**Background**

Contract assemblers of electronics and small appliances glue many kinds of parts in short batches. Hand gluing is uneven, and a holding fixture for every part costs more than the batch earns. They need a floor-standing automatic glue dispenser that finds loosely laid parts with cameras and lays the beads by itself. They buy one or two machines at a time, judge them by payback, and maintain them with their own technicians, so wearing parts must come from the ordinary trade.

**Goals**

- Dispense anywhere within 800 x 300 mm, with 100 mm of height.
- Carry a 5 kg tool at up to 800 mm/s, accelerating at 0.5 g or more.
- Return to a point within 0.02 mm.
- See the whole working area at once; parts lie loose, without fixtures.
- Let the operator load one station while the other is being glued. Each station has its own start and emergency stop.
- Take standard syringes and Luer-lock needles, with glue under up to 4 bar.

**Constraints**

- 150 machines a year; a middle-priced product.
- At most 1650 mm wide, 1600 mm deep and 2100 mm high, with everything that stands out.
- At most 600 kg, and movable on its own wheels.
- 220 V single phase, 1.2 kW; shop air at 5 to 7 bar.
- Indoors, 15 to 35 °C. Work may be sensitive to static, so the operator needs an earthing point.
- People lean on it: 500 N downward on a front corner, 150 N against any guard.
- Moving parts are out of reach on every side, to ISO 13857. Electrics follow IEC 60204-1.
- Routine service uses hand tools.

## Design

**What the brief asks of the axes**

1. **Loads.** The Z slide weighs 1.4 kg, so with the tool it hangs at 6.4 x 9.81 = 63 N. With screws and rotors counted as mass, I estimate 47 kg moving on X, 29 kg on Y and 10.4 kg on Z. At 0.5 g that asks 231 N, 142 N and, upward, 63 + 51 = 114 N.

**Keeping the table still and in view**

2. **The table stands still.** A moving table would spare the head a long reach, but at 0.5 g loose parts stay put only if friction exceeds 0.5, and metal on metal gives about 0.2.
3. **A ram, not a gantry.** A gantry beam must span 800 mm of travel plus a 128 mm head, with rails at both sides where the operator loads. Instead X lies behind the table and carries Y, a ram that reaches forward 300 mm and draws back from under the cameras. The price is overhang. Fully out, the carriage sees about (6.4 x 0.58 + 16.6 x 0.2) x 9.81 = 69 N m; over rails 130 mm apart and two blocks a side that is 265 N a block, plus 76 N of weight: light work for size 20 guides.
4. **Two cameras, 400 mm apart.** Each sees 680 x 455 mm. One alone, with the same lens, would miss 120 mm of the width, or need a higher canopy. Two lamps behind a diffuser light the table.
5. **Granite, 1164 x 700 x 80 mm, 180 kg.** Steel plate of equal mass would be 28 mm thick and about a sixth as stiff. Three steel pads carry the slab, so an uneven frame cannot twist it; two rubber pads steady it. Tower and X bed stand on the slab, so cameras and axes share one base.

**Driving the three axes**

6. **Ground, preloaded ball screws.** Toothed belts are cheaper but too elastic for 0.02 mm. X is 20 x 20 mm and turns at 2400 rpm. A 10 mm lead would need 4800 rpm, and this screw is safe from whirling only up to 15.1 x 17 x 10⁷ / 936² = 2900 rpm.

| Axis | Screw | Servo | Needed at 0.5 g | Rated / peak thrust |
|---|---|---|---|---|
| X | 20 x 20 | 400 W | 231 N | 359 / 1080 N |
| Y | 16 x 20 | 200 W | 142 N | 180 / 540 N |
| Z | 12 x 10 | 100 W, brake | 114 N | 180 / 537 N |

7. **Z motor beside its screw.** In line, thread, journal, coupling and motor add up to 164 + 25 + 34 + 118 = 341 mm. The tower's window leaves 316 mm above the head's underside. A 9 mm toothed belt keeps the head 232 mm high. The brake holds the slide through the belt when power is off; a torn belt would let it drop. The Z screw must get a power-off brake of its own, set whenever hands can reach under the head; room for it above the pulley has to be found.
8. **The ram** is an aluminium extrusion, 112 mm wide over its rail walls, open downward, with the screw inside and the rails under its walls. Fully out, the 5 kg tool bends it 49 x 458³ / (3 x 70 000 x 2.0 x 10⁶) = 0.011 mm. A tray below keeps grease off the work.
9. **Alignment is machined in.** Rail seats and the groove for the bearing supports are cut in one clamping on bed and ram. Parts are pushed against shoulders, so nothing is shimmed.
10. **Ends of travel.** X and Y limits trip 2 mm past the stroke and buffers stand at 22 mm. At peak thrust X stops in 0.64 x 47 / (2 x 1080) = 14 mm and Y in 17 mm, plus under 2 mm of delay.

**Cabinet, apron and guard**

11. **Welded 50.8 mm steel tube under 1.52 mm sheet.** At 150 a year, laser cutting and folding need no dedicated tools. Each corner has a levelling foot and a castor.
12. **Apron.** The 500 N lean acts 206 mm before the legs; over bolts 51 mm apart it pulls 500 x 206 / 51 = 2.0 kN, which an M8 bolt bears easily; its rivet nut in the leg is to be tested.
13. **Rear guard.** Drawn back, the ram ends at 1097.5 mm, beyond the 1090 mm cabinet, so the guard overhangs to 1185 mm. A wall at 1135 mm would leave only 3.5 mm to the ram with its buffer squeezed flat, and the pane bends about 28 mm under 150 N. Wall and lid are 5052 aluminium: in 1.52 mm steel, 2.0 m² would weigh 24 kg; this weighs about 10 kg with its polycarbonate pane, and one person lifts it.

**Cables, air and glue**

14. The lines to ram and head run through two cable chains, one behind the slab and one beside the ram. Camera leads climb inside the tower. A safety relay sets the brake and stops the glue at once, then drops the contactors when the drives have stopped.
15. Bought: servos, drives, screws, guides, bearings, chains, cameras, computer, PLC, monitor, valve and air set. All are trade sizes, but the screws' ends and the granite slab are made to order.

**Making**

- Frame: tube sawn, drilled, welded, powder coated.
- Skins, tower, canopy, apron: steel DC01, laser cut, folded, welded where needed, coated.
- Bed, ram, columns, arms: 6063 extrusions, sawn; bed and ram then milled.
- Carriage, saddle, Z base, supports, nut housings: 6061, milled.
- Pod plates and apron top: polished stainless.
- Guard pane: polycarbonate, routed and drilled.

**Assembly and service**

1. Weld and coat the frame; fit feet and castors.
2. Lower the slab onto its pads and bolt it from below. Slide in the wired electrical plate from the rear; fit the sill.
3. Build X on the bench, bolt it to the slab, add carriage and cover.
4. Build the ram with saddle and tray, set it on the carriage's dowels, then build Z on its nose.
5. Raise columns, tower, canopy, arms and cameras.
6. Fit pods, apron, drawer, doors, rear panels, guard, work plates and valve.
7. Test earth and stops, tune the drives, calibrate the cameras.

For greasing, the guard's lid comes off. The drip tray draws out to the rear once the pane is off.

**Check against the brief**

- Working space 800 x 300 x 100 mm: met. The divider lies level with the work plates, on countersunk screws; as high as it is wide, 12.7 mm, it would take up the lowest 4.7 mm. The lowered needle stops 1.65 mm above plates and divider; slots let it down 2 mm for thin work.
- 5 kg, 800 mm/s, 0.5 g: met by calculation. Over 100 mm, Z reaches 800 mm/s only at 6.4 m/s², which takes 130 N. It then turns at 4800 rpm, above the roughly 3000 rpm of its rated power, so only briefly.
- Repeating within 0.02 mm: to be tested.
- Whole area seen: missed at the rear on work 100 mm high, otherwise to be tested. The parked syringe may hide a few millimetres at the rear, more on tall work. If it does, would the buyer accept a second picture with the head moved aside? On work 100 mm high each picture is only about 455 x 740 / 840 = 401 mm deep and ends at 125 + 200 = 325 mm, short of the needle's 336.5 mm; the cameras must move back 12 mm. A pixel covers about 0.12 mm, so vision, not the axes, will limit bead placement.
- Two stations, each with start and stop: met. Loading one while the other is glued: missed as built, as nothing keeps the head from the operator's hands. Even with light curtains, at least a third of the left station and 44% of the right must wait while the other is loaded; the buyer has to be asked whether the rest is enough.
- Luer needles: met, on a 4 mm Luer tip. Syringes: met for 20 ml, 26 mm across; other sizes still need clamps and air caps. 4 bar: the regulator gives it; syringe and fittings are to be tested.
- Size: met, at 1455 x 1464 x 1832 mm.
- Mass and wheels: met by estimate. The pieces add up to about 518 kg, over my first estimate of 450 kg. By the usual rule that three of the four castors must be able to carry it all, each needs a rating of 173 kg; they have 250 kg.
- Power: met by estimate; 700 W of motors and 200 W at 24 V leave 300 W of the 1200 W for losses. Air: met; the filter regulator takes 10 bar, and the glue needs 4.
- Temperature: the pane's holes allow for 20 K; the whole machine is to be tested.
- Earthing point: met, by a wrist-strap socket.
- 500 N on a corner: to be tested. The bolts bear it; rivet nuts and sheet are unproven.
- 150 N on guards: met by calculation at the pane. It bends about 28 mm; the ram, 22 mm past its travel and with the buffer's 12 mm squeezed flat, still leaves 1185 - 1097.5 - 22 - 12 = 53.5 mm. The sheet guards are to be tested.
- ISO 13857: met behind the tower, at rear, sides and top, where the widest gap, 8 mm, lies 169 mm below the ram and 20 mm is asked; **missed at the work area**, which stays open at the front and both sides. The head passes 13 mm above the sill, and at the ends of X the gaps to the columns are 48 to 83 mm. Fixed screens between table and button pods must close both sides, and light curtains must stop the head before a hand reaches it, from the front or across the divider, yet let it glue on while the other station is loaded. Their distances, and a place over the divider clear of the ram, have to be worked out; at the 2 m/s of ISO 13855 a hand covers 70 mm in the 0.8 x 47 / 1080 = 0.035 s that X takes to stop, and half the head adds 64 mm, so in the left station beads within at least 134 mm of the divider must wait. In the right one it is at least 70 + 64 + 41 = 175 mm, as the air throttle's knob stands 41 mm out of the head's left side. How far forward the screens reach depends on the front curtain, as the syringe passes nearly 20 mm beyond the table's front edge. The model below still lacks the screens, the curtains, the cameras' 12 mm shift and the Z screw's own brake, and all must be in it before release.
- IEC 60204-1: to be tested.
- Hand-tool service: met, with hex keys and a 7 mm spanner.
- Wearing parts from the trade: met, except for the ball screws with their made-to-order ends. These need a maker's standard ends, or the buyer has to be asked.
- Price and payback: not costed; both must be worked out before release.
- A full-speed overrun at the bottom of Z bends the needle: stopping takes 0.64 x 10.4 / (2 x (537 - 63)) = 7 mm, and the plates lie 1.65 mm below. This stays open; the drive must slow Z near the plates.

design.py (build123d, millimetres) builds the pieces and their assembly, and ends with product, the parts list, where each made piece names the folder of its shop programs. Its other words: bodies: what moves as one, the first standing still; joins: how the copies of a body hold; joints: a tree, each at 0 in the pose drawn; stops: copies that meet at the end of a range; loops: pins that close a linkage; couples: gears, screws, belts and cables; cables: drawn only; order: each copy with the way it comes from, and how far; show: about six seconds of the product at work; yearly: how many are made in a year; spec: the ratings, loads, sizes and flows of such a product; drives: what moves each axis; tools: tool points with their payload. Part 1 of 6:

FILE: design.py
"""Panoramic-vision glue dispenser: granite table, X slide, Y ram, Z head, two cameras in the canopy."""

import math
from functools import cache
from itertools import cycle
from typing import NamedTuple

from build123d import *


UP, DOWN, RIGHT, LEFT, BACK, FRONT = (0, 0, 1), (0, 0, -1), (1, 0, 0), (-1, 0, 0), (0, 1, 0), (0, -1, 0)
SIDES = (-1, 1)
CUT = Mode.SUBTRACT


def grid(us, vs):
    return [(u, v) for u in us for v in vs]


def pair(half, middle=0):
    return (middle - half, middle + half)


def row(count, pitch, middle=0):
    return [middle + (k - (count - 1) / 2) * pitch for k in range(count)]


# ---------------------------------------------------------------- stock and threads
T = 1.52  # sheet of skins and covers; every bend has one thickness as its inner radius
TB = 3.04  # sheet of brackets
K = 2 * T  # what a square bend takes from each leg
PITCH = {3: 0.5, 4: 0.7, 5: 0.8, 6: 1, 8: 1.25, 12: 1.75, 16: 2}  # ISO 261
CORE = {3: 2.5, 4: 3.3, 5: 4.2, 6: 5, 8: 6.8, 12: 10.2, 16: 14}
CLEAR = {3: 3.4, 4: 4.5, 5: 5.5, 6: 6.6, 8: 9, 12: 13.5}  # ISO 273
SINK = {3: (6.5, 3.5), 4: (8, 4.5), 5: (9.5, 5.5), 6: (11, 6.5), 8: (15, 8.5)}  # counterbores for ISO 4762 heads
CAP_HEAD = {3: 5.5, 4: 7, 5: 8.5, 6: 10, 8: 13, 12: 18}
KEY = {3: 2.5, 4: 3, 5: 4, 6: 5, 8: 6, 12: 10}
CLINCH = {3: (4.2, 6.3, 1.5), 4: (5.4, 7.9, 2)}  # self-clinching nuts for sheet: shank, body, height
RIVET = {5: (7, 12, 5.5), 6: (9, 14.5, 6.5), 8: (11, 17, 8)}  # blind rivet nuts for tube: hole, length, thread
EARTH_STUD, LUG_T, LUG_L = 5, 1, 18

# ---------------------------------------------------------------- travels
X_TRAVEL, Y_TRAVEL, Z_TRAVEL = 800, 300, 100
X_POSE = -10
LIMIT, OVERRUN = 2, 22  # X and Y, from each end of travel to its limit and its buffer; loaded, they stop from full speed in 19
BUFFER, Z_BUFFER = (12, 12), (8, 8)  # diameter, length
END_ROOM = OVERRUN + BUFFER[1]
SPEED = 800

# ---------------------------------------------------------------- cabinet
HALF = 660
DEPTH = 1090  # as far back as the ram
INNER = HALF - T
SKIRT_Z, DECK_Z = 107, 750
FRAME_Z = DECK_Z - T
TUBE, TUBE_TALL, TUBE_WALL, TUBE_R = 50.8, 76.2, 3, 6
LEG_X, LEG_Y = INNER - TUBE / 2, (T + TUBE / 2, DEPTH - T - TUBE / 2)
LEG_L, LONG, SHORT = FRAME_Z - SKIRT_Z, 2 * LEG_X - TUBE, LEG_Y[1] - LEG_Y[0] - TUBE
LOW_Z, HIGH_Z, BEARER_Z = SKIRT_Z + TUBE / 2, FRAME_Z - TUBE / 2, FRAME_Z - TUBE_TALL + TUBE / 2
MID_Z = (LOW_Z + HIGH_Z) / 2
FLOOR_Z = SKIRT_Z + TUBE
BEARER_Y = (180, 600)
CROSS_Y = (650, 860)  # under the electrical plate's foot, and under the X chain's tray
CROSS_X = (-430, -145, 145, 430)
CORNER_POST = 52
FOOT_PLATE, FOOT_PLATE_T, FOOT_IN, CASTOR_IN = 150, 15.88, 22, 105
CASTOR_BOLTS, CASTOR_PLATE_T = grid(pair(32), pair(32)), 5
FOOT_D, FOOT_PAD, FOOT_STEM = 98, 7, (58, 140)
JAM_NUT_H = 8  # a thin nut locks each stem against its foot plate
DOOR_W, DOOR_H, DOOR_D, DOOR_GAP, DOOR_Z = 502.5, 440, 16, 3, 405
DOOR_X = (DOOR_W + DOOR_GAP) / 2
PIVOT = DOOR_D / 2  # the hinge pin lies this far inside the door's face and edge
HINGE_Z, HINGE_PIN, KNUCKLE = pair(150), 4, (8.1, 15)
PULL_X, PULL, PULL_CUT = 59, (107, 43), (96.4, 34.4)
CATCH_X, CATCH_Z, CATCH_L = pair(30), 62, 20  # a magnet at each free corner of the doors, on a bracket below and one above
BARRIER_HALF, BARRIER_T, BARRIER_LAP, BARRIER_X = 484, 3, 15, row(4, 280)  # a screwed pane behind the doors shuts off the mains gear
BRACKET_Z = (FLOOR_Z + T, BEARER_Z - TUBE / 2)
BARRIER_Z = (BRACKET_Z[0] + CATCH_Z, BRACKET_Z[1] - CATCH_Z)
SERVICE_HALF, SERVICE_X, PANEL_X, PANEL_HALF, PANEL_SCREW = 100, pair(60), 379, 278, 200  # rear panels
FAN, FAN_D, FAN_Z, FAN_HOLES = 120, 25, 150, grid(pair(52.5), pair(52.5))  # 120 mm fan frame
INLET_AT, ISOLATOR_AT, SERVICE_EARTH = (-40, -190), (0, 220), (-60, -120)
INLET_SCREWS, ISOLATOR_SCREWS = grid(pair(21), [0]), grid(pair(18), pair(18))
BIG_HOLE, SMALL_HOLE, LEAD_HOLE, WIRE_HOLE = 60, 36, 16, 10  # grommets
LEAD_SLOT, SLOT_X = (18, 60), 597  # beside the slab: servo, video, camera and USB plugs pass, and a split grommet goes round their leads

# ---------------------------------------------------------------- table
SLAB_HALF, SLAB_TOP = 582, 810
SLAB_Y, SLAB_T = (3, 703), 80
SLAB_GAP, TOWER_FOOT = 2, DECK_Z + 3  # the slab and what it carries touch the frame at the pads alone
SLAB_PADS = [(0, BEARER_Y[0]), *grid(pair(400), [BEARER_Y[1]])]  # three carry the slab
STEADY_PADS = grid(pair(400), [BEARER_Y[0]])
PAD_D, PAD_H = 38, SLAB_TOP - SLAB_T - BEARER_Z - TUBE / 2
DIVIDER, WORK_T, WORK_D, WORK_Y = 12.7, 6.35, 350, 193
WORK_W = (X_TRAVEL - DIVIDER) / 2
WORK_X = (WORK_W + DIVIDER) / 2
WORK_SCREWS, DIVIDER_SCREWS = grid(pair(180), pair(160)), grid([0], pair(150))

# ---------------------------------------------------------------- apron, drawer and pods
APRON_Z, APRON_H, APRON_D, APRON_R = 650, 100, 265, 60
APRON_BOLTS, APRON_PINS = row(4, 190), pair(450)  # it hangs on the pins while its bolts go in through the drawer's opening
CORNER_PAD, CORNER_PAD_T, LEG_BOLTS = 60, 6.35, (25, 76)  # the ends hang on the front legs, and bear 500 N at a corner
LID_T, LEDGE_DEEP = 1.9, 27
LID_X, LID_IN, LID_GAP, LEDGE = row(6, 236), 14, 0.3, 25
DRAWER_HALF, DRAWER_Z, DRAWER_GAP = 330, (14, 83), 2
BOX_HALF, BOX_Z, BOX_BACK = 315, (18, 65), -10
RUNNER_L, RUNNER_T, RUNNER_Z, RUNNER_Y, RUNNER_HOLES, DRAWER_TRAVEL = 250, 12.7, 44, -261, (37, 215), 180  # 35 mm ball slide
EARTH_SOCKET, EARTH_HOLE = (-632, -225), (-500, 13)
POD_X, POD_HALF, POD_L, POD_H, POD_SLOPE = 622, 38, 424, 60 - T, 4.7
POD_RISE = math.tan(math.radians(POD_SLOPE))
POD_PLATE_L = POD_L / math.cos(math.radians(POD_SLOPE))
POD_BOLTS, POD_CABLE = (110, 385), (POD_X - SLOT_X, 265)
POD_HOLES = grid(pair(SLOT_X), [POD_CABLE[1]])
POD_SCREWS = grid(pair(24), (18, POD_PLATE_L - 18))
BUTTON_Y, SELECTOR_Y, STOP_Y, BUTTON_HOLE = (70, 145, 220), 290, 352, 22.3  # IEC 60947-5-1, 22 mm
PORT_AT, PORT_T, PORT_SCREWS = (42, 25), 22, grid([0], pair(15))

# ---------------------------------------------------------------- tower and canopy
TOWER_Y, CANOPY_Z, CANOPY_H, CANOPY_R = 425, 1635, 195, 70
CANOPY_Y = (-185, 545)
WINDOW_HALF, WINDOW_Z, WINDOW_R = 580, (906, 1235), 30
COLUMN_X, COLUMN_Y = 568, 480
PROFILE, CORES = (40, 80), pair(20)  # slot 8 profile, 40 x 80
SLOT = [(4, 0), (4, 4.5), (10, 4.5), (10, 7), (4.5, 12.2)]  # half a groove: across, deep
SLOT_LIP = SLOT[1][1]
TOWER_D = COLUMN_Y + PROFILE[1] / 2 - TOWER_Y
SHOE_T, SHOE_BOLTS = 19, grid((-63, -36), pair(27))
COLUMN_L = CANOPY_Z + T - SLAB_TOP - SHOE_T  # through the canopy's floor: the arms lie on bare metal
TOWER_FLANGE, TOWER_TOP_SCREWS = (13, 40), grid(row(4, 300), [24])  # its depth before and between the columns
STAY, STAY_Z = 25.4, 890
STAY_X = COLUMN_X + PROFILE[0] / 2 + STAY / 2
STAY_HOLE = COLUMN_Y + CORES[0] - TOWER_Y - T
BACK_SCREWS = grid(pair(COLUMN_X), (950, 1280, 1580))
SILL_FOOT, SILL_SCREWS = 486, grid(row(5, 215), [19])
RISER_HOLE, RISER_Y = (622, 480), 478  # cable ways up the tower
RISER_FEET = grid(pair(SLOT_X), row(3, 16, RISER_Y))
SCREEN_Z, SCREEN, SCREEN_KEYS = 1435, (474, 272), ((147, 247), (-148, -134))
BEZEL, BEZEL_SCREWS = (530, 340), grid(row(3, 195), pair(159)) + grid(pair(255), pair(78))
HATCH, HATCH_LAP, HATCH_SCREWS = (272, 173), 19, grid(row(3, 260), pair(183, SCREEN_Z))  # the monitor comes out to the rear
ARM_Y = (-155, 519)
CANOPY_SCREWS = grid(pair(COLUMN_X), (-105, 400))  # the canopy hangs under the arms
CAMERA_X, CAMERA_Y, CAMERA_Z, CAMERA = pair(200), 125, 51, 29  # each sees 680 x 455 of the table
CAMERA_PLATE_T, CAMERA_SCREWS, CAMERA_BOLTS = 11.5, grid(pair(10), (12, 35)), pair(28)
BEAM_Y = CAMERA_Y + CAMERA / 2 + CAMERA_PLATE_T + PROFILE[0] / 2
BEAM_L = 2 * COLUMN_X - PROFILE[0]
ARM_Z = T + PROFILE[1] / 2
LAMP_Y, LAMP_EAR = (-80, 290), 3
DIFFUSER_T, DIFFUSER_HALF, DIFFUSER_Y, LENS_HOLE = 3, 605, (-165, 374), 52
DIFFUSER_BOLTS = grid(pair(COLUMN_X), (-140, 355))
DIFFUSER_SCREWS = [(0, CAMERA_Y), *grid(row(3, 265), [363])]
DIFFUSER_SCREWS += grid(pair(330), [7.5])
DIFFUSER_SLOTS = ((-377, -341), (-331, -319), (-309, -273))
PANE = (pair(211), (-140, -18))
HOOD_X, HOOD_Y, HOOD, HOOD_FOOT = -722, 622, (138, 150, 208), 87

# ---------------------------------------------------------------- fixed rear guard over all that moves behind the tower, its gaps to ISO 13857
REAR_GUARD_Y, REAR_GUARD_TOP = (527, 1185), 1270  # it stands on the frame, clear of the tower and of the ram's tail at its buffer, even with the pane pushed in
REAR_GUARD_FOOT, REAR_GUARD_RIM, REAR_GUARD_PLAY = 38, 20, 3
REAR_GUARD_FLOOR_Y = DEPTH + 8  # the floor of its overhang lifts past the ram's tail
REAR_GUARD_BOLTS = (750, 1000)
REAR_LID_T, REAR_LID_LIP, REAR_LID_IN = 1.21, 32, 12
REAR_LID_SCREWS = grid(pair(HALF - REAR_LID_IN), row(3, 260, sum(REAR_GUARD_Y) / 2)) + grid(row(4, 280), [REAR_GUARD_Y[1] - REAR_LID_IN])
REAR_WINDOW_HALF, REAR_WINDOW_Z = 625, (870, 1248)  # the view through the tower's window stays clear
REAR_PANE_T, REAR_PANE_LAP, PANE_STUD, PANE_STUD_IN, PANE_WASHER_T = 4, 18, 4, 8, 0.8
PANE_STUDS = (grid(row(6, 250), (REAR_WINDOW_Z[0] - PANE_STUD_IN, REAR_WINDOW_Z[1] + PANE_STUD_IN))
              + grid(pair(REAR_WINDOW_HALF + PANE_STUD_IN), [sum(REAR_WINDOW_Z) / 2]))


# ---------------------------------------------------------------- screws, guides and motors
class Spindle(NamedTuple):
    """A ball screw along z. Its shoulder lies on z = 0, the thread above it, journal and drive end below."""
    d: float
    lead: float
    thread: float
    seat: float  # where the nut's flange bears
    nut: tuple  # diameter, length past the flange
    flange: tuple  # diameter, width across x, width across y
    bolts: list
    bolt: int
    fixed: tuple  # bore, outside and width of each angular-contact bearing
    loose: tuple  # the same of the floating bearing
    journal: float
    stub: tuple  # diameter and length of the drive end
    keeper: tuple  # the retainer's screws: thread, places
    buffer: tuple


class Guide(NamedTuple):
    """A profile rail along x with its block."""
    rail: tuple  # width, height, length
    count: int
    pitch: float
    screw: int
    sunk: float
    block: tuple  # width, top, underside
    lengths: tuple  # over the steel, over the seals
    holes: list
    deep: float


class Servo(NamedTuple):
    """An AC servo motor along z, its flange on z = 0 and its plugs toward +y."""
    side: float
    length: float
    pilot: float
    circle: float
    screw: int
    shaft: tuple
    plugs: tuple
    torque: tuple  # rated and peak, N m


FLANGE_T, LIP, AXIS_H, SUPPORT_HALF, SUPPORT_TOP, MOUNT_T, TAIL_T = 10, 4, 32, 32, 20, 16, 24
SUPPORT_BOLTS, MOUNT_BOLTS, MOUNT_BOLT_Z = pair(24), pair(13), 10
X_FIXED_BOLT_Z, X_TAIL_BOLT_Z = -10, 16  # behind the buffers' threads
SEAT_PLAY, SEAT_LIP = 0.04, 2  # a milled seat's play on each side, and the height of its shoulders; what shares a groove is pushed against the same shoulder
SUPPORT_SEAT = SUPPORT_HALF + SEAT_PLAY  # one groove, cut with the rail seats, lines up both supports and the motor mount
X_HOUSING, Y_HOUSING = (35, 23, 50), (25, 22, 40)  # half width, depth on the free side, length
NUT_ROOM = LIP + END_ROOM + FLANGE_T  # from a screw's shoulder to the nut's seat, at the end of travel
NIP = 0.2  # the fixed bearings stand proud of their support, so that the retainer clamps them
X_SPINDLE = Spindle(20, 20, NUT_ROOM + X_TRAVEL + X_HOUSING[2] + END_ROOM + LIP, NUT_ROOM + X_TRAVEL / 2 + X_POSE, (39, 37), (62, 62, 46), grid(pair(21.65), pair(12.5)), 5,
                    (15, 32, 9), (15, 32, 9), 34, (12, 20), (4, grid(pair(14), pair(15))), (26, 0))
Y_SPINDLE = Spindle(16, 20, NUT_ROOM + Y_TRAVEL + Y_HOUSING[2] + END_ROOM, NUT_ROOM + Y_TRAVEL, (32, 36), (53, 53, 38), grid(pair(18.2), pair(10.5)), 4,
                    (12, 28, 8), (10, 26, 8), 30, (10, 20), (4, grid(pair(23), pair(9))), (21.5, 0))
Z_SPINDLE = Spindle(12, 10, 164, 27, (24, 28), (40, 30, 40), grid(pair(8), pair(13.85)), 4, (8, 22, 7), (6, 19, 6), 25, (6, 21), (3, grid(pair(6), pair(16))), (0, 16))
X_GUIDE = Guide((20, 17.5, 1080), 18, 60, 5, 8.5, (44, 30, 4.6), (50.5, 77.5), grid(pair(18), pair(16)), 7)  # size 20
Y_GUIDE = Guide((15, 12.5, 580), 10, 60, 4, 5.3, (34, 24, 4.5), (39.8, 56.8), grid(pair(13), pair(13)), 6)  # size 15, low
Z_GUIDE = Guide((15, 10, 220), 6, 40, 3, 4.5, (32, 16, 4), (26.7, 42.1), grid(pair(10), pair(12.5)), 4.2)  # miniature 15
X_SERVO = Servo(60, 130, 50, 70, 5, (14, 30), (-30, -105), (1.27, 3.82))  # 400 W
Y_SERVO = Servo(60, 100, 50, 70, 5, (14, 30), (-46, -84), (0.64, 1.91))  # 200 W
Z_SERVO = Servo(40, 118, 30, 46, 4, (8, 25), (-27, -66), (0.32, 0.95))  # 100 W with brake
SERVO_FLANGE, PLUG_H = 6, 14
COUPLING_D, COUPLING_L, COUPLING_AT, STUB_AT = 39, 34, 17, 37  # the last two from the motor's flange
SENSOR_PITCH, SENSOR_REACH, LONG_REACH = 1, 15, 47  # M8 x 1 barrels: from the face to the lock nut
DOWEL, VALVE_DOWEL, DOWEL_PLAY, DOWEL_GRIP = (5, 20), (3, 10), 0.03, 0.02
DOWEL_SEAT, VALVE_DOWEL_SEAT = DOWEL[0] - DOWEL_GRIP, VALVE_DOWEL[0] - DOWEL_GRIP

# ---------------------------------------------------------------- X axis, about the middle of the bed's underside
BED_Y, BED_END, BED_HALF, BED_FLOOR, BED_CHANNEL, BED_SEAT, BED_WALL = 612, 562, 85, 10, 40, 38, 6
X_RAIL_Y, X_BLOCK_X, KERB = 65, pair(72), 3
BED_BOLTS = grid((-390, -130, 130, 390), pair(24))
X_SHOULDER = -BED_END + STUB_AT + X_SPINDLE.stub[1] + X_SPINDLE.journal
X_SEAT = X_SHOULDER + X_SPINDLE.seat - X_POSE  # the nut's flange, from the carriage's middle
X_HOUSING_BOLTS, X_FLAG, X_FLAG_SCREWS = grid(pair(28), (24, 42)), (6, 46), grid([-5], (14, 38))
X_LIMITS = [X_SEAT + edge + s * (X_TRAVEL / 2 + LIMIT) for s, edge in zip(SIDES, X_FLAG)]
X_SENSORS, X_SENSOR_Z = (X_LIMITS[0], X_LIMITS[0] + 20, X_LIMITS[1]), 18  # left limit, home, right limit
BED_EARTH = (-480, 32)
SENSOR_HOLES, CHAIN_HOLE = grid((X_LIMITS[0] + 10, X_LIMITS[1]), [735]), (105, 800)
MOTOR_LEADS = grid([-SLOT_X], (655, 678))
LEAD_SLOTS = [(-SLOT_X, 662), *grid(pair(SLOT_X), [RISER_Y])]
POSTS, POST_L = grid(pair(552), pair(X_RAIL_Y)), 45
X_COVER, X_COVER_WALL = (560, 88, 12), 2.5  # hollow, so that it bears someone who leans on it
CARRIAGE_Z = SLAB_TOP + BED_SEAT + X_GUIDE.block[1]
CARRIAGE, CARRIAGE_T, PLATE_T, RIB, RIB_H = (100, 125), 12, 16, 28, 30
X_BLOCK_EDGE, BLOCK_PLAY = X_RAIL_Y + X_GUIDE.block[0] / 2, 1  # the blocks of one rail lie against a shoulder, those of the other stand free
SADDLE_BOLTS, SADDLE_DOWELS = grid(pair(71), pair(104)), grid([-71], pair(118))
X_ARM_BOLTS, X_ARM_Z = (22, 48), 19
SADDLE_HALF, SADDLE_FRONT, SADDLE_T, TUNNEL = 77, -147, 12, (62, 22)  # the drip tray passes between its legs; at home the head stays 35 from it
SADDLE_TOP = TUNNEL[1] + SADDLE_T
TRAY_BOLTS = grid((10, 85), [18])

# ---------------------------------------------------------------- Y axis, about the ram's nose at the rail seats
RAM_Y, RAM_L, RAM_HALF, RAM_CHANNEL, RAM_ROOF, RAM_WALL = 430, 660, 56, 34, (62, 70), 4
RAM_Z = CARRIAGE_Z + RIB_H + SADDLE_TOP + Y_GUIDE.block[1]
Y_RAIL_X, Y_BLOCK_Y = 44, (495, 625)
Y_BLOCK_EDGE = Y_RAIL_X - Y_GUIDE.block[0] / 2
RAM_SKIRT, RAM_SKIRT_H = (62, 64.5), 22
# The tray under screw and rails. Its screws in the Z base are reached through the head's window; it is then lowered and drawn out to the rear, through the saddle.
DRIP_HALF, DRIP_LIP, DRIP_SCREWS = 59.5, 9, grid(pair(13), [11])
RAM_PORTS, RAM_VOID, NOSE_DOWELS = grid(pair(45), (24, 59)), (32, 51), grid(pair(45), [11])
REAR_PORTS = RAM_PORTS[::2]
Y_FLANGE = Y_SPINDLE.thread + Y_SPINDLE.journal + Y_SPINDLE.stub[1] + STUB_AT
Y_HOUSING_BOLTS, Y_FLAG_SCREWS = grid(pair(15), (10, 30)), grid(pair(19), [28])
Y_SENSORS = (END_ROOM - LIMIT, END_ROOM + Y_HOUSING[2] + 7, END_ROOM + Y_HOUSING[2] + Y_TRAVEL + LIMIT)  # rear limit, home, front limit
PLUG_WINDOW = (pair(17), (Y_FLANGE + 28, Y_FLANGE + 115))  # the motor draws back out of its coupling, then drops out
RAM_EARTH = (-28, 462)
Y_ARM_BOLTS, Y_ARM_Z = (543, 583), 10
DUCT_Z, DUCT_SCREWS, DUCT_HOLE = (54, 142), grid((40, 490), [64]), (-25, 50)
JUNCTION_AT, JUNCTION_SCREWS = (25, 200), grid([0], pair(42))

# ---------------------------------------------------------------- Z head, about the lower rear edge of its base
HEAD_Z, HEAD_HALF, HEAD_H, HEAD_D = 919, 64, 232, 75  # nothing hangs below the raised needle
HEAD_WINDOW = (42, 107)  # clear of the tool plate with the top buffers squeezed
HEAD_SCREWS = grid([-PLATE_T / 2], (30, 110, 200))
BELT_PITCH, BELT_TEETH, BELT_W, PULLEY_TEETH = 3, 75, 9, 24  # HTD 3M
BELT_X, BELT_Y = BELT_PITCH * (BELT_TEETH - PULLEY_TEETH) / 4, -40
PULLEY_Z, PULLEY_HUB, PULLEY_RIM, PULLEY_FACE = 202, 7.5, 1.2, 10.3
Z_SHOULDER, Z_FLANGE, Z_MOUNT_T, Z_MOUNT_BOLTS = 174, 192, 8, (15, 28)
Z_BLOCK, Z_BLOCK_BOLTS, Z_FOOT_T = (20, 20), pair(15.5), 10
Z_BLOCK_BACK = -PLATE_T - BELT_Y
Z_RAIL_Z, Z_BLOCK_Z, Z_SEAT = 117, (132, 178), 1.5  # the rail lies in a groove, and the tool plate straddles the slider, so deep
Z_RAIL_Y = Z_SEAT - PLATE_T
SLIDER_HALF, SLIDER_T, SLIDER_Z = 16, 36.5, (39, 193)
SLIDER_Y = Z_RAIL_Y - Z_GUIDE.block[1] - SLIDER_T
# At the end of its stroke the needle is 1.65 above the work plates; the bottom limit trips 0.5 further down, and the housing meets its buffers at 1.
# The top limit trips 1 past the stroke, and the nut's flange meets its buffers at 5.
Z_TOP_BUFFERS, Z_FOOT_BUFFERS = grid([0], pair(Z_SPINDLE.buffer[1])), grid(pair(10), [-16.5])  # the lower pair stands close to the base
Z_HOUSING_L, Z_HOUSING_BOLTS = 24, grid((11, 21), [15])
Z_PLUG_WINDOW = ((-58, -22), (114, 180))
Z_SENSORS = ((-50, 40), (-50, 18), (-25, 18.15))  # top limit and home see the slider, the bottom limit the lower block
Z_SENSOR_X, Z_SENSOR_BOLTS = (-32.5, -20.5), (6.5, 54)
TOOL_HALF, TOOL_T, TOOL_Z, TOOL_SLOT = 41, 10, (39, 98), 2  # slots let the needle down to the plates, for thin work
TOOL_BOLTS, TOOL_SPARES = grid(pair(8), (48, 89)), grid(pair(33), row(3, 18, 68))
NEEDLE_Z, VALVE, VALVE_Z, VALVE_BOLTS = -1, (19, 16.5), (33, 79), grid(pair(12), [62])
VALVE_PINS = grid(pair(13), [73])  # the valve goes back to the same place after cleaning
NEEDLE_Y = SLIDER_Y - TOOL_T - VALVE[1]
SYRINGE_Y, SYRINGE_D, SYRINGE_Z, LUER = -32, 26, (45, 130), 4  # Luer tip, ISO 80369-7, drawn without its taper
SYRINGE_EARS = (6, 17, 2.5)  # the adapter turns a quarter to hook under them: 160 N at 4 bar
CLAMP_T, CLAMP_SCREWS = 8, grid(pair(14.5), [-10])
GAUGE_AT, THROTTLE_AT, SOLENOID_AT = (-45, 52), (-45, 144), (-40, 198)  # on the cover's left wall
GAUGE_HOLE = (GAUGE_AT[0] + 17, 20)  # its lead rises behind the beam's window
SIDE_T, SOLENOID_T, SIDE_SCREWS = 22, 17.5, [(-9, -7), (9, 7)]
SIDE_NUTS = [(y - u, z + v) for y, z in (GAUGE_AT, THROTTLE_AT, SOLENOID_AT) for u, v in SIDE_SCREWS]
GUARD_Z, GUARD_SCREWS = 201, grid(pair(13, BELT_X), [222])
STEM = (4, 10)  # the throttle plugs into the solenoid's 4 mm push-in outlet


# ---------------------------------------------------------------- cable chains
class Chain(NamedTuple):
    """Links from the fixed end: a lower run, a half turn, an upper run."""
    name: str
    start: Location
    lower: int
    step: float  # the angle at which two links stop
    upper: int
    rolls: int  # +1 if the axis's positive way lengthens the lower run
    fixed: str
    moving: str


LINK_P, LINK_H, LINK_W, LINK_PLATE, LINK_PIN, LINK_FOOT = 50, 28, 56, 2.7, 8, 3.2
LINK_SCREWS = grid([LINK_P / 2], pair(13))
LANES = row(6, 7.4)
X_CHAIN_Y, Y_CHAIN_X = CHAIN_HOLE[1], 113
X_CHAIN_START, Y_CHAIN_START = 55, 868  # with the ram right out, the Y chain's bend is still 26 behind the tower
X_CHAIN = Chain("X", Pos(X_CHAIN_START, X_CHAIN_Y, DECK_Z + TB + LINK_H / 2), 6, 45, 6, -1, "frame", "carriage")
Y_CHAIN = Chain("Y", Pos(X_POSE + Y_CHAIN_X, Y_CHAIN_START, CARRIAGE_Z + RIB_H + TB + LINK_H / 2) * Rot(0, 0, 90), 2, 36, 5, 1, "carriage", "ram")

# ---------------------------------------------------------------- electrical plate: x across, height up
PANEL_T, PANEL_Y, PLATE_HALF, PLATE_TOP = 1.9, BEARER_Y[1] + TUBE / 2, 500, 696
PLATE_BOLT_Z = 686
FRAME_EARTH = (CROSS_X[0], PLATE_BOLT_Z)  # behind the front bearer
RAIL_AT, RAIL_L, RAIL_H, RAIL_SCREWS = (-180, 580), 620, 7.5, grid(row(3, 280), [0])  # EN 60715, 35 x 7.5
TRUNK_AT, TRUNK, TRUNK_PITCH, TRUNK_SCREWS = (-170, 450), (640, 80, 60), 20, grid(row(3, 290), [0])
PLATE_HOLE, EARTH_AT = (215, 450), (-480, 385)
ON_RAIL = {"Breaker": (-460, 36, 82, 70), "Contactor": (-400, 45, 80, 85), "Safety relay": (-280, 22.5, 100, 110),
           "Power supply": (-220, 63, 125, 115), "PLC": (-100, 150, 90, 80), "Terminals": (60, 130, 56, 58)}  # x, wide, high, deep
CONTACTOR_X = (ON_RAIL["Contactor"][0], ON_RAIL["Contactor"][0] + 60)
ON_PLATE = {"Mains filter": (-440, 300, 60, 100, 55), "Servo drive": (-360, 290, 45, 150, 150), "Computer": (350, 590, 260, 130, 70)}
DRIVE_X = row(3, 60, ON_PLATE["Servo drive"][0] + 60)
EAR, EAR_T = 7, 2.5
BOARD_AT, BOARD, BOARD_T, BOARD_HOLES, BOARD_POST = (-100, 330), (110, 70), 1.6, grid(pair(50), pair(30)), 10

# ---------------------------------------------------------------- what the operator sets, outside on the right side: from the front, height up
ON_SIDE = {"Valve controller": (170, 560, 90, 130, 100), "Precision regulator": (480, 590, 45, 90, 50), "Filter regulator": (620, 560, 50, 160, 55)}
UNITS = {**ON_PLATE, **ON_SIDE}
AIR_PORT_Z, AIR_INLET_AT, SHUT_OFF = 610, (415, 540), 34

# ---------------------------------------------------------------- where the groups stand
APRON = Pos(0, 0, APRON_Z)
TOWER = Pos(0, TOWER_Y, 0)
CANOPY = Pos(0, 0, CANOPY_Z)
BED = Pos(0, BED_Y, SLAB_TOP)
CARRIAGE_AT = Pos(X_POSE, BED_Y, CARRIAGE_Z)
SADDLE = CARRIAGE_AT * Pos(0, 0, RIB_H)
RAM = Pos(X_POSE, RAM_Y, RAM_Z)
HEAD = Pos(X_POSE, RAM_Y, HEAD_Z)
NEEDLE = HEAD * Pos(0, NEEDLE_Y, NEEDLE_Z)
X_AXIS = BED * Plane((X_SHOULDER, 0, BED_FLOOR + AXIS_H), x_dir=BACK, z_dir=RIGHT).location
Y_AXIS = RAM * Plane((0, Y_SPINDLE.thread, RAM_ROOF[0] - AXIS_H), x_dir=LEFT, z_dir=FRONT).location
Z_AXIS = HEAD * Plane((BELT_X, BELT_Y, Z_SHOULDER), x_dir=RIGHT, z_dir=DOWN).location
X_MOTOR = X_AXIS * Pos(0, 0, -BED_END - X_SHOULDER)
Y_MOTOR = Y_AXIS * Pos(0, 0, Y_SPINDLE.thread - Y_FLANGE)
Z_MOTOR = HEAD * Pos(-BELT_X, BELT_Y, Z_FLANGE)
FACING_FRONT, FACING_BACK = Rot(90, 0, 0), Plane((0, 0, 0), x_dir=LEFT, z_dir=BACK).location
PANEL = Pos(0, PANEL_Y, 0) * FACING_FRONT
REAR = Pos(0, DEPTH, MID_Z) * FACING_BACK
FLANK = Plane((HALF, 0, 0), x_dir=BACK, z_dir=RIGHT).location
MONITOR = Pos(0, TOWER_Y + T, SCREEN_Z) * FACING_FRONT
POD_TOP = Pos(0, 0, POD_H) * Rot(POD_SLOPE, 0, 0)
HEAD_SIDE = HEAD * Plane((-HEAD_HALF, 0, 0), x_dir=FRONT, z_dir=LEFT).location


# ================================================================ features
def aim(point, way):
    """A place whose z points along way."""
    return Plane(point, z_dir=way).location


def on(axis, level, points):
    """Points of a face across that axis, in space."""
    return [{"x": (level, u, v), "y": (u, level, v), "z": (u, v, level)}[axis] for u, v in points]


def box(x, y, z, mode=Mode.ADD):
    with Locations((sum(x) / 2, sum(y) / 2, sum(z) / 2)):
        Box(abs(x[1] - x[0]), abs(y[1] - y[0]), abs(z[1] - z[0]), mode=mode)


def pins(d, points, way, length, mode=Mode.ADD):
    with Locations(*[aim(p, way) for p in points]):
        Cylinder(d / 2, length, align=(Align.CENTER, Align.CENTER, Align.MIN), mode=mode)


def holes(d, points, way, depth):
    pins(d, points, way, depth, CUT)


def tapped(d, points, way, depth):
    """Blind threads; the core is drilled three pitches deeper."""
    holes(d, points, way, depth)
    holes(CORE[d], points, way, depth + 3 * PITCH[d])


def reamed(d, points, way, depth):
    """Blind seats for dowels; the drill runs a little ahead of the reamer."""
    drill = round(d - 0.2, 1)
    holes(d, points, way, depth)
    holes(drill, points, way, depth + 0.5)
    with Locations(*[aim(p, way) * Pos(0, 0, depth + 0.5) for p in points]):
        Cone(drill / 2, 0.2, 0.3 * (drill - 0.4), align=(Align.CENTER, Align.CENTER, Align.MIN), mode=CUT)


def counterbored(d, points, way, depth):
    holes(CLEAR[d], points, way, depth)
    holes(SINK[d][0], points, way, SINK[d][1])


def countersunk(d, points, depth):
    """From above, for ISO 10642 heads."""
    with Locations(*points):
        CounterSinkHole(CLEAR[d] / 2, 1.12 * d, depth, 90)


def seat(d, point, way, depth):
    """A bore with a lead-in at its mouth."""
    holes(d, [point], way, depth)
    with Locations(aim(point, way)):
        Cone(d / 2 + 0.4, d / 2, 0.4, align=(Align.CENTER, Align.CENTER, Align.MIN), mode=CUT)


def clinch_holes(d, points, way, depth=T):
    holes(CLINCH[d][0], points, way, depth)


def rivet_holes(d, points, way):
    """In a tube's wall, sunk for the nuts' heads."""
    for point in points:
        seat(RIVET[d][0], point, way, TUBE_WALL)


def slot(size, u=0, v=0, grow=0):
    """The sketch of an oblong hole along v."""
    with BuildSketch() as sketch:
        with Locations((u, v)):
            SlotOverall(size[1] + 2 * grow, size[0] + 2 * grow, rotation=90)
    return sketch.sketch


def outline(corners):
    """A sketch through corners (u, v) or (u, v, radius)."""
    with BuildSketch() as sketch:
        Polygon(*[c[:2] for c in corners], align=None)
        for u, v, radius in (c for c in corners if len(c) > 2 and c[2]):
            fillet(sketch.vertices().sort_by_distance((u, v, 0))[0], radius)
    return sketch.sketch


def rect(u, v, radius=0):
    return outline([(u[0], v[0], radius), (u[1], v[0], radius), (u[1], v[1], radius), (u[0], v[1], radius)])


def hexagon(flats):
    with BuildSketch() as sketch:
        RegularPolygon(flats / 2, 6, major_radius=False)
    return sketch.sketch


def prism(axis, sketch, span, mode=Mode.ADD):
    """Extrudes a sketch along an axis: of (y, z) along x, (x, z) along y, (x, y) along z."""
    low, high = sorted(span)
    plane, way = {"x": (Plane.YZ.offset(low), RIGHT), "y": (Plane.XZ.offset(-low), BACK), "z": (Plane.XY.offset(low), UP)}[axis]
    extrude(plane * sketch, amount=high - low, dir=way, mode=mode)


def turned(profile, mode=Mode.ADD):
    """Revolves (radius, z) corners about z."""
    revolve((Plane.XZ * outline(profile)).faces(), Axis.Z, mode=mode)


def fold(axis, line, span, t=T):
    """Folded sheet whose one face follows line, with the metal on its left. A corner's third size is its outer radius."""
    points = [Vector(*p[:2]) for p in line]
    ways = [(b - a).normalized() for a, b in zip(points, points[1:])]
    lefts = [Vector(-w.Y, w.X) for w in ways]
    near, far = [line[0]], [tuple(points[0] + lefts[0] * t)[:2]]
    for k in range(1, len(line) - 1):
        outer = line[k][2] if len(line[k]) > 2 else 2 * t
        radii = (outer, outer - t) if ways[k - 1].cross(ways[k]).Z > 0 else (outer - t, outer)
        mitre = points[k] + (lefts[k - 1] + lefts[k]) * (t / (1 + lefts[k - 1].dot(lefts[k])))
        near.append((*line[k][:2], radii[0]))
        far.append((mitre.X, mitre.Y, radii[1]))
    prism(axis, outline([*near, line[-1], tuple(points[-1] + lefts[-1] * t)[:2], *far[::-1]]), span)


def tube(length, high=TUBE):
    """Hollow section along x."""
    prism("x", rect(pair(TUBE / 2), pair(high / 2), TUBE_R), pair(length / 2))
    prism("x", rect(pair(TUBE / 2 - TUBE_WALL), pair(high / 2 - TUBE_WALL), TUBE_R - TUBE_WALL), pair(length / 2), CUT)


def servo_holes(servo):
    return grid(pair(servo.circle / 8 ** 0.5), pair(servo.circle / 8 ** 0.5))


def ears(name):
    """The two screws of a unit, from its middle."""
    return grid([0], pair(UNITS[name][3] / 2 + EAR))


def shifted(points, du, dv):
    return [(u + du, v + dv) for u, v in points]


def spot(place, x=0, y=0, z=0):
    return tuple(round(v, 3) for v in (place * Pos(x, y, z)).position)


def chain_bends(chain, rolled=0):
    """The angle at each pin after the first link, with so many links rolled onto the lower run."""
    turning = round(180 / chain.step)
    return [chain.step * (0 <= k + 1 - chain.lower - rolled < turning) for k in range(chain.lower + turning + chain.upper - 2)]


def chain_links(bends):
    """Along, up and heading at the start of each link."""
    links = [(0, 0, 180)]
    for bend in bends:
        u, z, heading = links[-1]
        links.append((u + LINK_P * math.cos(math.radians(heading)), z + LINK_P * math.sin(math.radians(heading)), heading - bend))
    return links


def link_places(chain):
    return [chain.start * Pos(u, 0, z) * Rot(0, -heading, 0) for u, z, heading in chain_links(chain_bends(chain))]


X_LINKS, Y_LINKS = link_places(X_CHAIN), link_places(Y_CHAIN)
X_CHAIN_END = spot(CARRIAGE_AT.inverse() * X_LINKS[-1], LINK_P / 2, 0, -LINK_H / 2)  # under the moving end, on the carriage
Y_CHAIN_END = spot(RAM.inverse() * Y_LINKS[-1], LINK_P / 2, 0, -LINK_H / 2)  # the same on the ram
UNIT_SCREWS = [p for name, (x, z, *_) in ON_PLATE.items() for at in (DRIVE_X if name == "Servo drive" else [x]) for p in shifted(ears(name), at, z)]
PLATE_NUTS = UNIT_SCREWS + shifted(RAIL_SCREWS, *RAIL_AT) + shifted(TRUNK_SCREWS, *TRUNK_AT)
FLANK_SCREWS = [p for name, (y, z, *_) in ON_SIDE.items() for p in shifted(ears(name), y, z)]
X_SUPPORT_BOLTS = grid([X_SHOULDER + X_FIXED_BOLT_Z, X_SHOULDER + X_SPINDLE.thread - LIP + X_TAIL_BOLT_Z], SUPPORT_BOLTS)
X_MOUNT_BOLTS = grid([MOUNT_BOLT_Z - BED_END], MOUNT_BOLTS)
Y_ROOF_BOLTS = grid(SUPPORT_BOLTS, [Y_SPINDLE.thread - LIP / 2 + Y_SPINDLE.fixed[2]]) + grid(MOUNT_BOLTS, [Y_FLANGE - MOUNT_BOLT_Z])
X_RAIL_SCREWS = grid(row(X_GUIDE.count, X_GUIDE.pitch), pair(X_RAIL_Y))
Y_RAIL_SCREWS = grid(pair(Y_RAIL_X), row(Y_GUIDE.count, Y_GUIDE.pitch, Y_GUIDE.rail[2] / 2))
Z_RAIL_SCREWS = grid([0], row(Z_GUIDE.count, Z_GUIDE.pitch, Z_RAIL_Z))
X_BLOCK_SCREWS = [p for x, y in grid(X_BLOCK_X, pair(X_RAIL_Y)) for p in shifted(X_GUIDE.holes, x, y)]
Y_BLOCK_SCREWS = [p for x, y in grid(pair(Y_RAIL_X), Y_BLOCK_Y) for p in shifted(Y_GUIDE.holes, x, y - BED_Y)]
Z_BLOCK_SCREWS = [(v, z + u) for z in Z_BLOCK_Z for u, v in Z_GUIDE.holes]
X_NUT_BOLTS = [(X_SEAT + along, across) for across, along in X_HOUSING_BOLTS]
Y_NUT_BOLTS = [(across, RAM_Y + Y_SPINDLE.thread - Y_SPINDLE.seat - along - BED_Y) for across, along in Y_HOUSING_BOLTS]
Z_NUT_BOLTS = [(BELT_Y - ahead, Z_SHOULDER - Z_SPINDLE.seat - down) for ahead, down in Z_HOUSING_BOLTS]
Z_BASE_BOLTS = (shifted(grid(Z_BLOCK_BOLTS, [Z_SHOULDER - LIP / 2 + Z_SPINDLE.fixed[2], Z_FOOT_T / 2]), BELT_X, 0)
                + grid([sum(Z_SENSOR_X) / 2], Z_SENSOR_BOLTS))
SHOE_INSERTS = [(s * (COLUMN_X + u), COLUMN_Y + v) for s in SIDES for u, v in SHOE_BOLTS]
WORK_INSERTS = [p for s in SIDES for p in shifted(WORK_SCREWS, s * WORK_X, WORK_Y)]
SLAB_INSERTS = {4: shifted(DIVIDER_SCREWS, 0, WORK_Y), 5: WORK_INSERTS + shifted(SILL_SCREWS, 0, TOWER_Y), 6: shifted(BED_BOLTS, 0, BED_Y), 8: SHOE_INSERTS}
INSERT_DEEP, PAD_INSERT_DEEP = 20, 26
REAR_SCREWS = [*SERVICE_X, *(x for s in SIDES for x in pair(PANEL_SCREW, s * PANEL_X))]
TRAY_SCREWS = grid(CROSS_X[:2], [CROSS_Y[1]])
HOOD_SCREWS = grid([-LEG_X], pair(HOOD_FOOT, HOOD_Y))
REAR_GUARD_SCREWS = grid(pair(LEG_X), REAR_GUARD_BOLTS)


# ================================================================ cabinet
def make_front_leg():
    with BuildPart() as leg:
        tube(LEG_L)
        rivet_holes(8, on("z", -TUBE / 2, [(APRON_Z + z - MID_Z, 0) for z in LEG_BOLTS]), UP)  # for the apron
    return leg.part


def make_rear_leg():
    with BuildPart() as leg:
        tube(LEG_L)
    return leg.part


def make_sill_rail():
    with BuildPart() as rail:
        tube(LONG)
    return rail.part


def make_side_rail():
    with BuildPart() as rail:
        tube(SHORT)
    return rail.part


def make_top_side_rail():
    with BuildPart() as rail:
        tube(SHORT, TUBE_TALL)
        along = [y - DEPTH / 2 for y in (*POD_BOLTS, *pair(HOOD_FOOT, HOOD_Y), *REAR_GUARD_BOLTS)]
        rivet_holes(5, on("z", TUBE_TALL / 2, grid(along, [0])), DOWN)  # pods, motor hood and rear guard
    return rail.part


def make_apron_rail():
    with BuildPart() as rail:
        tube(LONG)
        rivet_holes(6, on("y", -TUBE / 2, grid(APRON_BOLTS, [0])), BACK)
        holes(CLEAR[EARTH_STUD], on("y", -TUBE / 2, grid(APRON_PINS, [0])), BACK, TUBE_WALL)
    return rail.part


def make_rear_rail():
    with BuildPart() as rail:
        tube(LONG)
        rivet_holes(5, on("y", TUBE / 2, grid(REAR_SCREWS, [0])), FRONT)
    return rail.part


def make_cross_rail():
    with BuildPart() as rail:
        tube(LONG)
        rivet_holes(5, on("z", TUBE / 2, grid(CROSS_X, [0])), DOWN)
    return rail.part


def make_bearer():
    with BuildPart() as rail:
        tube(LONG)
        holes(CLEAR[12], on("z", TUBE / 2, [(x, 0) for x, _ in SLAB_PADS]), DOWN, TUBE_WALL)
        holes(CAP_HEAD[12] + 2, on("z", -TUBE / 2, [(x, 0) for x, _ in SLAB_PADS]), UP, TUBE_WALL)  # the heads pass through
        rivet_holes(5, on("y", TUBE / 2, grid(CROSS_X, [PLATE_BOLT_Z - BEARER_Z])), FRONT)
    return rail.part


def make_foot_plate():
    with BuildPart() as plate:
        prism("z", rect((0, FOOT_PLATE), (0, FOOT_PLATE), TUBE_R), (-FOOT_PLATE_T, 0))
        holes(16, [(FOOT_IN, FOOT_IN, 0)], DOWN, FOOT_PLATE_T)
        holes(8, on("z", 0, shifted(CASTOR_BOLTS, CASTOR_IN, CASTOR_IN)), DOWN, FOOT_PLATE_T)
    return plate.part


def make_cabinet_floor():
    x, y, notch = LEG_X, DEPTH / 2 - 12, (LONG / 2 - 2, SHORT / 2 - 2)
    with BuildPart() as floor:
        prism("z", rect(pair(notch[0]), pair(y), 3), (0, T))
        prism("z", rect(pair(x), pair(notch[1]), 3), (0, T))
        holes(CLEAR[5] + 1, on("z", 0, grid(CROSS_X, [CROSS_Y[0] - DEPTH / 2])), UP, T)
    return floor.part


def make_deck():
    gap, back = SLAB_HALF + SLAB_GAP, SLAB_Y[1] + SLAB_GAP
    with BuildPart() as deck:
        prism("z", outline([(-HALF, 0, K), (-gap, 0), (-gap, back, 1), (gap, back, 1), (gap, 0), (HALF, 0, K), (HALF, DEPTH), (-HALF, DEPTH)]), (-T, 0))
        holes(CLEAR[5] + 1, on("z", 0, grid(pair(LEG_X), POD_BOLTS) + HOOD_SCREWS + TRAY_SCREWS + REAR_GUARD_SCREWS), DOWN, T)
        holes(BIG_HOLE, [(*CHAIN_HOLE, 0)], DOWN, T)
        holes(SMALL_HOLE, on("z", 0, SENSOR_HOLES), DOWN, T)
        for place in (*LEAD_SLOTS, *POD_HOLES):
            prism("z", slot(LEAD_SLOT, *place), (-T, 0), CUT)
    return deck.part


def make_front_skin():
    with BuildPart() as skin:
        fold("z", [(-HALF, CORNER_POST), (-HALF, 0), (HALF, 0), (HALF, CORNER_POST)], (0, LEG_L))
        prism("y", rect(pair(DOOR_W + 1.5 * DOOR_GAP), pair(DOOR_H / 2 + DOOR_GAP, DOOR_Z - SKIRT_Z), 2), (0, T), CUT)
        box(pair(SLAB_HALF + 1), (0, T), (SLAB_TOP - SLAB_T - 2 - SKIRT_Z, LEG_L), CUT)
        holes(CLEAR[6] + 1, on("y", 0, grid((*APRON_BOLTS, *APRON_PINS), [BEARER_Z - SKIRT_Z])), BACK, T)
        holes(CLEAR[8] + 1, on("y", 0, shifted(grid(pair(LEG_X), LEG_BOLTS), 0, APRON_Z - SKIRT_Z)), BACK, T)
        holes(WIRE_HOLE, [(EARTH_HOLE[0], 0, APRON_Z + EARTH_HOLE[1] - SKIRT_Z)], BACK, T)
    return skin.part


def make_side_skin():
    with BuildPart() as skin:
        box(pair(T / 2), (0, DEPTH - CORNER_POST), (0, LEG_L))
    return skin.part


def make_control_skin():
    """The right side, which carries the air set and the valve controller."""
    y, z, wide, high, _ = ON_SIDE["Valve controller"]
    with BuildPart() as skin:
        prism("z", rect((CORNER_POST, DEPTH), (SKIRT_Z, FRAME_Z)), (-T, 0))
        prism("z", rect(pair(wide / 2 + 0.5, y), pair(high / 2 + 0.5, z), 4), (-T, 0), CUT)
        clinch_holes(4, on("z", 0, FLANK_SCREWS), DOWN)
        holes(16.3, [(*AIR_INLET_AT, 0)], DOWN, T)
    return skin.part

def make_door():
    x, z = DOOR_W / 2, DOOR_H / 2
    with BuildPart() as door:
        fold("z", [(-x, DOOR_D), (-x, 0), (x, 0), (x, DOOR_D)], pair(z - K))
        fold("x", [(DOOR_D, z), (0, z), (0, -z), (DOOR_D, -z)], pair(x - K))
        box(pair(PULL_CUT[1] / 2, PULL_X - DOOR_X), (0, T), pair(PULL_CUT[0] / 2), CUT)
    return door.part


def make_catch_bracket():
    with BuildPart() as bracket:
        fold("x", [(0, CATCH_Z + 12), (0, 0), (24, 0)], pair(BARRIER_HALF))
        holes(CLEAR[4], on("y", 0, grid(CATCH_X, [CATCH_Z])), BACK, T)
        clinch_holes(4, on("y", 0, grid(BARRIER_X, [CATCH_Z])), BACK)
    return bracket.part


def make_mains_barrier():
    with BuildPart() as pane:
        prism("y", rect(pair(BARRIER_HALF), (BARRIER_Z[0] - BARRIER_LAP, BARRIER_Z[1] + BARRIER_LAP), 5), (-BARRIER_T, 0))
        holes(20, on("y", 0, grid(CATCH_X, BARRIER_Z)), FRONT, BARRIER_T)  # round the magnets
        holes(CLEAR[4] + 1.5, on("y", 0, grid(BARRIER_X, BARRIER_Z)), FRONT, BARRIER_T)
    return pane.part


def make_fan_panel():
    with BuildPart() as panel:
        prism("z", rect(pair(PANEL_HALF), pair(LEG_L / 2 - 0.5), 2), (-T, 0))
        holes(CLEAR[5] + 1, on("z", 0, grid(pair(PANEL_SCREW), pair(HIGH_Z - MID_Z))), DOWN, T)
        holes(CLEAR[4], on("z", 0, shifted(FAN_HOLES, 0, FAN_Z)), DOWN, T)
        holes(FAN - 6, [(0, FAN_Z, 0)], DOWN, T)
    return panel.part


def make_service_panel():
    with BuildPart() as panel:
        prism("z", rect(pair(SERVICE_HALF), pair(LEG_L / 2 - 0.5), 2), (-T, 0))
        holes(CLEAR[5] + 1, on("z", 0, grid(SERVICE_X, pair(HIGH_Z - MID_Z))), DOWN, T)
        prism("z", rect(pair(16.2, INLET_AT[0]), pair(12.2, INLET_AT[1]), 1), (-T, 0), CUT)  # IEC 60320 C20
        clinch_holes(3, on("z", 0, shifted(INLET_SCREWS, *INLET_AT)), DOWN)
        holes(EARTH_STUD, [(*SERVICE_EARTH, 0)], DOWN, T)
        holes(CLEAR[4], on("z", 0, shifted(ISOLATOR_SCREWS, *ISOLATOR_AT)), DOWN, T)
        holes(12, [(*ISOLATOR_AT, 0)], DOWN, T)
    return panel.part


def make_electrical_plate():
    foot = FLOOR_Z + T
    with BuildPart() as plate:
        fold("x", [(0, PLATE_TOP), (0, foot), (CROSS_Y[0] - PANEL_Y + 12, foot)], pair(PLATE_HALF), PANEL_T)
        holes(CLEAR[5] + 1, on("y", 0, grid(CROSS_X, [PLATE_BOLT_Z])), BACK, PANEL_T)
        holes(CLEAR[5] + 1, on("z", foot, grid(CROSS_X, [CROSS_Y[0] - PANEL_Y])), UP, PANEL_T)
        clinch_holes(4, on("y", 0, PLATE_NUTS), BACK, PANEL_T)
        holes(EARTH_STUD, on("y", 0, [EARTH_AT]), BACK, PANEL_T)
        clinch_holes(3, on("y", 0, shifted(BOARD_HOLES, *BOARD_AT)), BACK, PANEL_T)
        holes(BIG_HOLE, on("y", 0, [PLATE_HOLE]), BACK, PANEL_T)
    return plate.part


def make_interface_board():
    with BuildPart() as board:
        prism("z", rect(pair(BOARD[0] / 2), pair(BOARD[1] / 2)), (0, BOARD_T))
        holes(3.2, on("z", 0, BOARD_HOLES), UP, BOARD_T)
    return board.part


# ================================================================ table, apron, drawer and pods
def make_slab_pad():
    with BuildPart() as pad:
        Cylinder(PAD_D / 2, PAD_H, align=(Align.CENTER, Align.CENTER, Align.MIN))
        chamfer(pad.edges().filter_by(GeomType.CIRCLE).sort_by(Axis.Z)[-1], 0.5)
        Hole(CLEAR[12] / 2)
    return pad.part


def make_work_plate():
    with BuildPart() as plate:
        prism("z", rect(pair(WORK_W / 2), pair(WORK_D / 2), 2), (0, WORK_T))
        countersunk(5, on("z", WORK_T, WORK_SCREWS), WORK_T)
    return plate.part


def make_divider():
    with BuildPart() as bar:
        box(pair(DIVIDER / 2), pair(WORK_D / 2 + 8), (0, WORK_T))  # level with the work plates
        countersunk(4, on("z", WORK_T, DIVIDER_SCREWS), WORK_T)
    return bar.part


def band(front, back, radius, high):
    """The wall that wraps round the apron or the canopy."""
    fold("z", [(-HALF, back), (-HALF, front, radius), (HALF, front, radius), (HALF, back)], (0, high))


def inside_band(front, back, radius, gap=0):
    x, y, r = INNER - gap, front + T + gap, radius - T - gap
    return outline([(-x, back), (-x, y, r), (x, y, r), (x, back)])


def lid_screws(front, back):
    return grid(LID_X, (front + T + LID_IN, back - LID_IN))


def tray(front, back, radius, high):
    """Floor and rear wall inside a band, with a flange for the lid."""
    prism("z", inside_band(front, back - K, radius), (0, T))
    fold("x", [(back - LEDGE, 0), (back, 0), (back, high - T), (back - LEDGE, high - T)], pair(INNER))
    clinch_holes(3, on("z", high - T, grid(LID_X, [back - LID_IN])), DOWN)


def make_apron_band():
    with BuildPart() as wall:
        band(-APRON_D, 0, APRON_R, APRON_H)
        opening = rect(pair(DRAWER_HALF + DRAWER_GAP), (DRAWER_Z[0] - DRAWER_GAP, DRAWER_Z[1] + DRAWER_GAP), 4)
        prism("y", opening, (-APRON_D, T - APRON_D), CUT)
    return wall.part


def make_apron_tray():
    with BuildPart() as floor:
        tray(-APRON_D, 0, APRON_R, APRON_H)
        holes(CLEAR[6] + 0.4, on("y", 0, grid(APRON_BOLTS, [BEARER_Z - APRON_Z])), FRONT, T)
        holes(EARTH_STUD, on("y", 0, grid(APRON_PINS, [BEARER_Z - APRON_Z])), FRONT, T)
        holes(CLEAR[8] + 1, on("y", 0, grid(pair(LEG_X), LEG_BOLTS)), FRONT, T)
        holes(LEAD_HOLE, on("y", 0, [EARTH_HOLE]), FRONT, T)  # round the earth wire's grommet
    return floor.part


def make_corner_pad():
    with BuildPart() as pad:
        prism("y", rect((TUBE / 2 - CORNER_PAD, TUBE / 2), (K, APRON_H - T - K), 2), pair(CORNER_PAD_T / 2))
        holes(CLEAR[8] + 0.5, on("y", -CORNER_PAD_T / 2, grid([0], LEG_BOLTS)), BACK, CORNER_PAD_T)
    return pad.part


def make_ledge():
    with BuildPart() as ledge:
        fold("x", [(LEDGE, 0), (0, 0), (0, -LEDGE_DEEP)], pair(HALF - CANOPY_R + 8))
        clinch_holes(3, on("z", 0, grid(LID_X, [LID_IN])), DOWN)
    return ledge.part


def make_apron_top():
    with BuildPart() as top:
        prism("z", inside_band(-APRON_D, -LID_GAP, APRON_R, LID_GAP), (-LID_T, 0))
        holes(CLEAR[3] + 0.6, on("z", 0, lid_screws(-APRON_D, 0)), DOWN, LID_T)
        holes(8.2, [(*EARTH_SOCKET, 0)], DOWN, LID_T)
    return top.part


def make_drawer_cheek():
    with BuildPart() as cheek:
        box(pair(TB / 2), (RUNNER_Y - 1, -5), (T, DRAWER_Z[1] - 12))
        holes(CLEAR[4], on("x", -TB / 2, [(RUNNER_Y + along, RUNNER_Z) for along in RUNNER_HOLES]), RIGHT, TB)
    return cheek.part
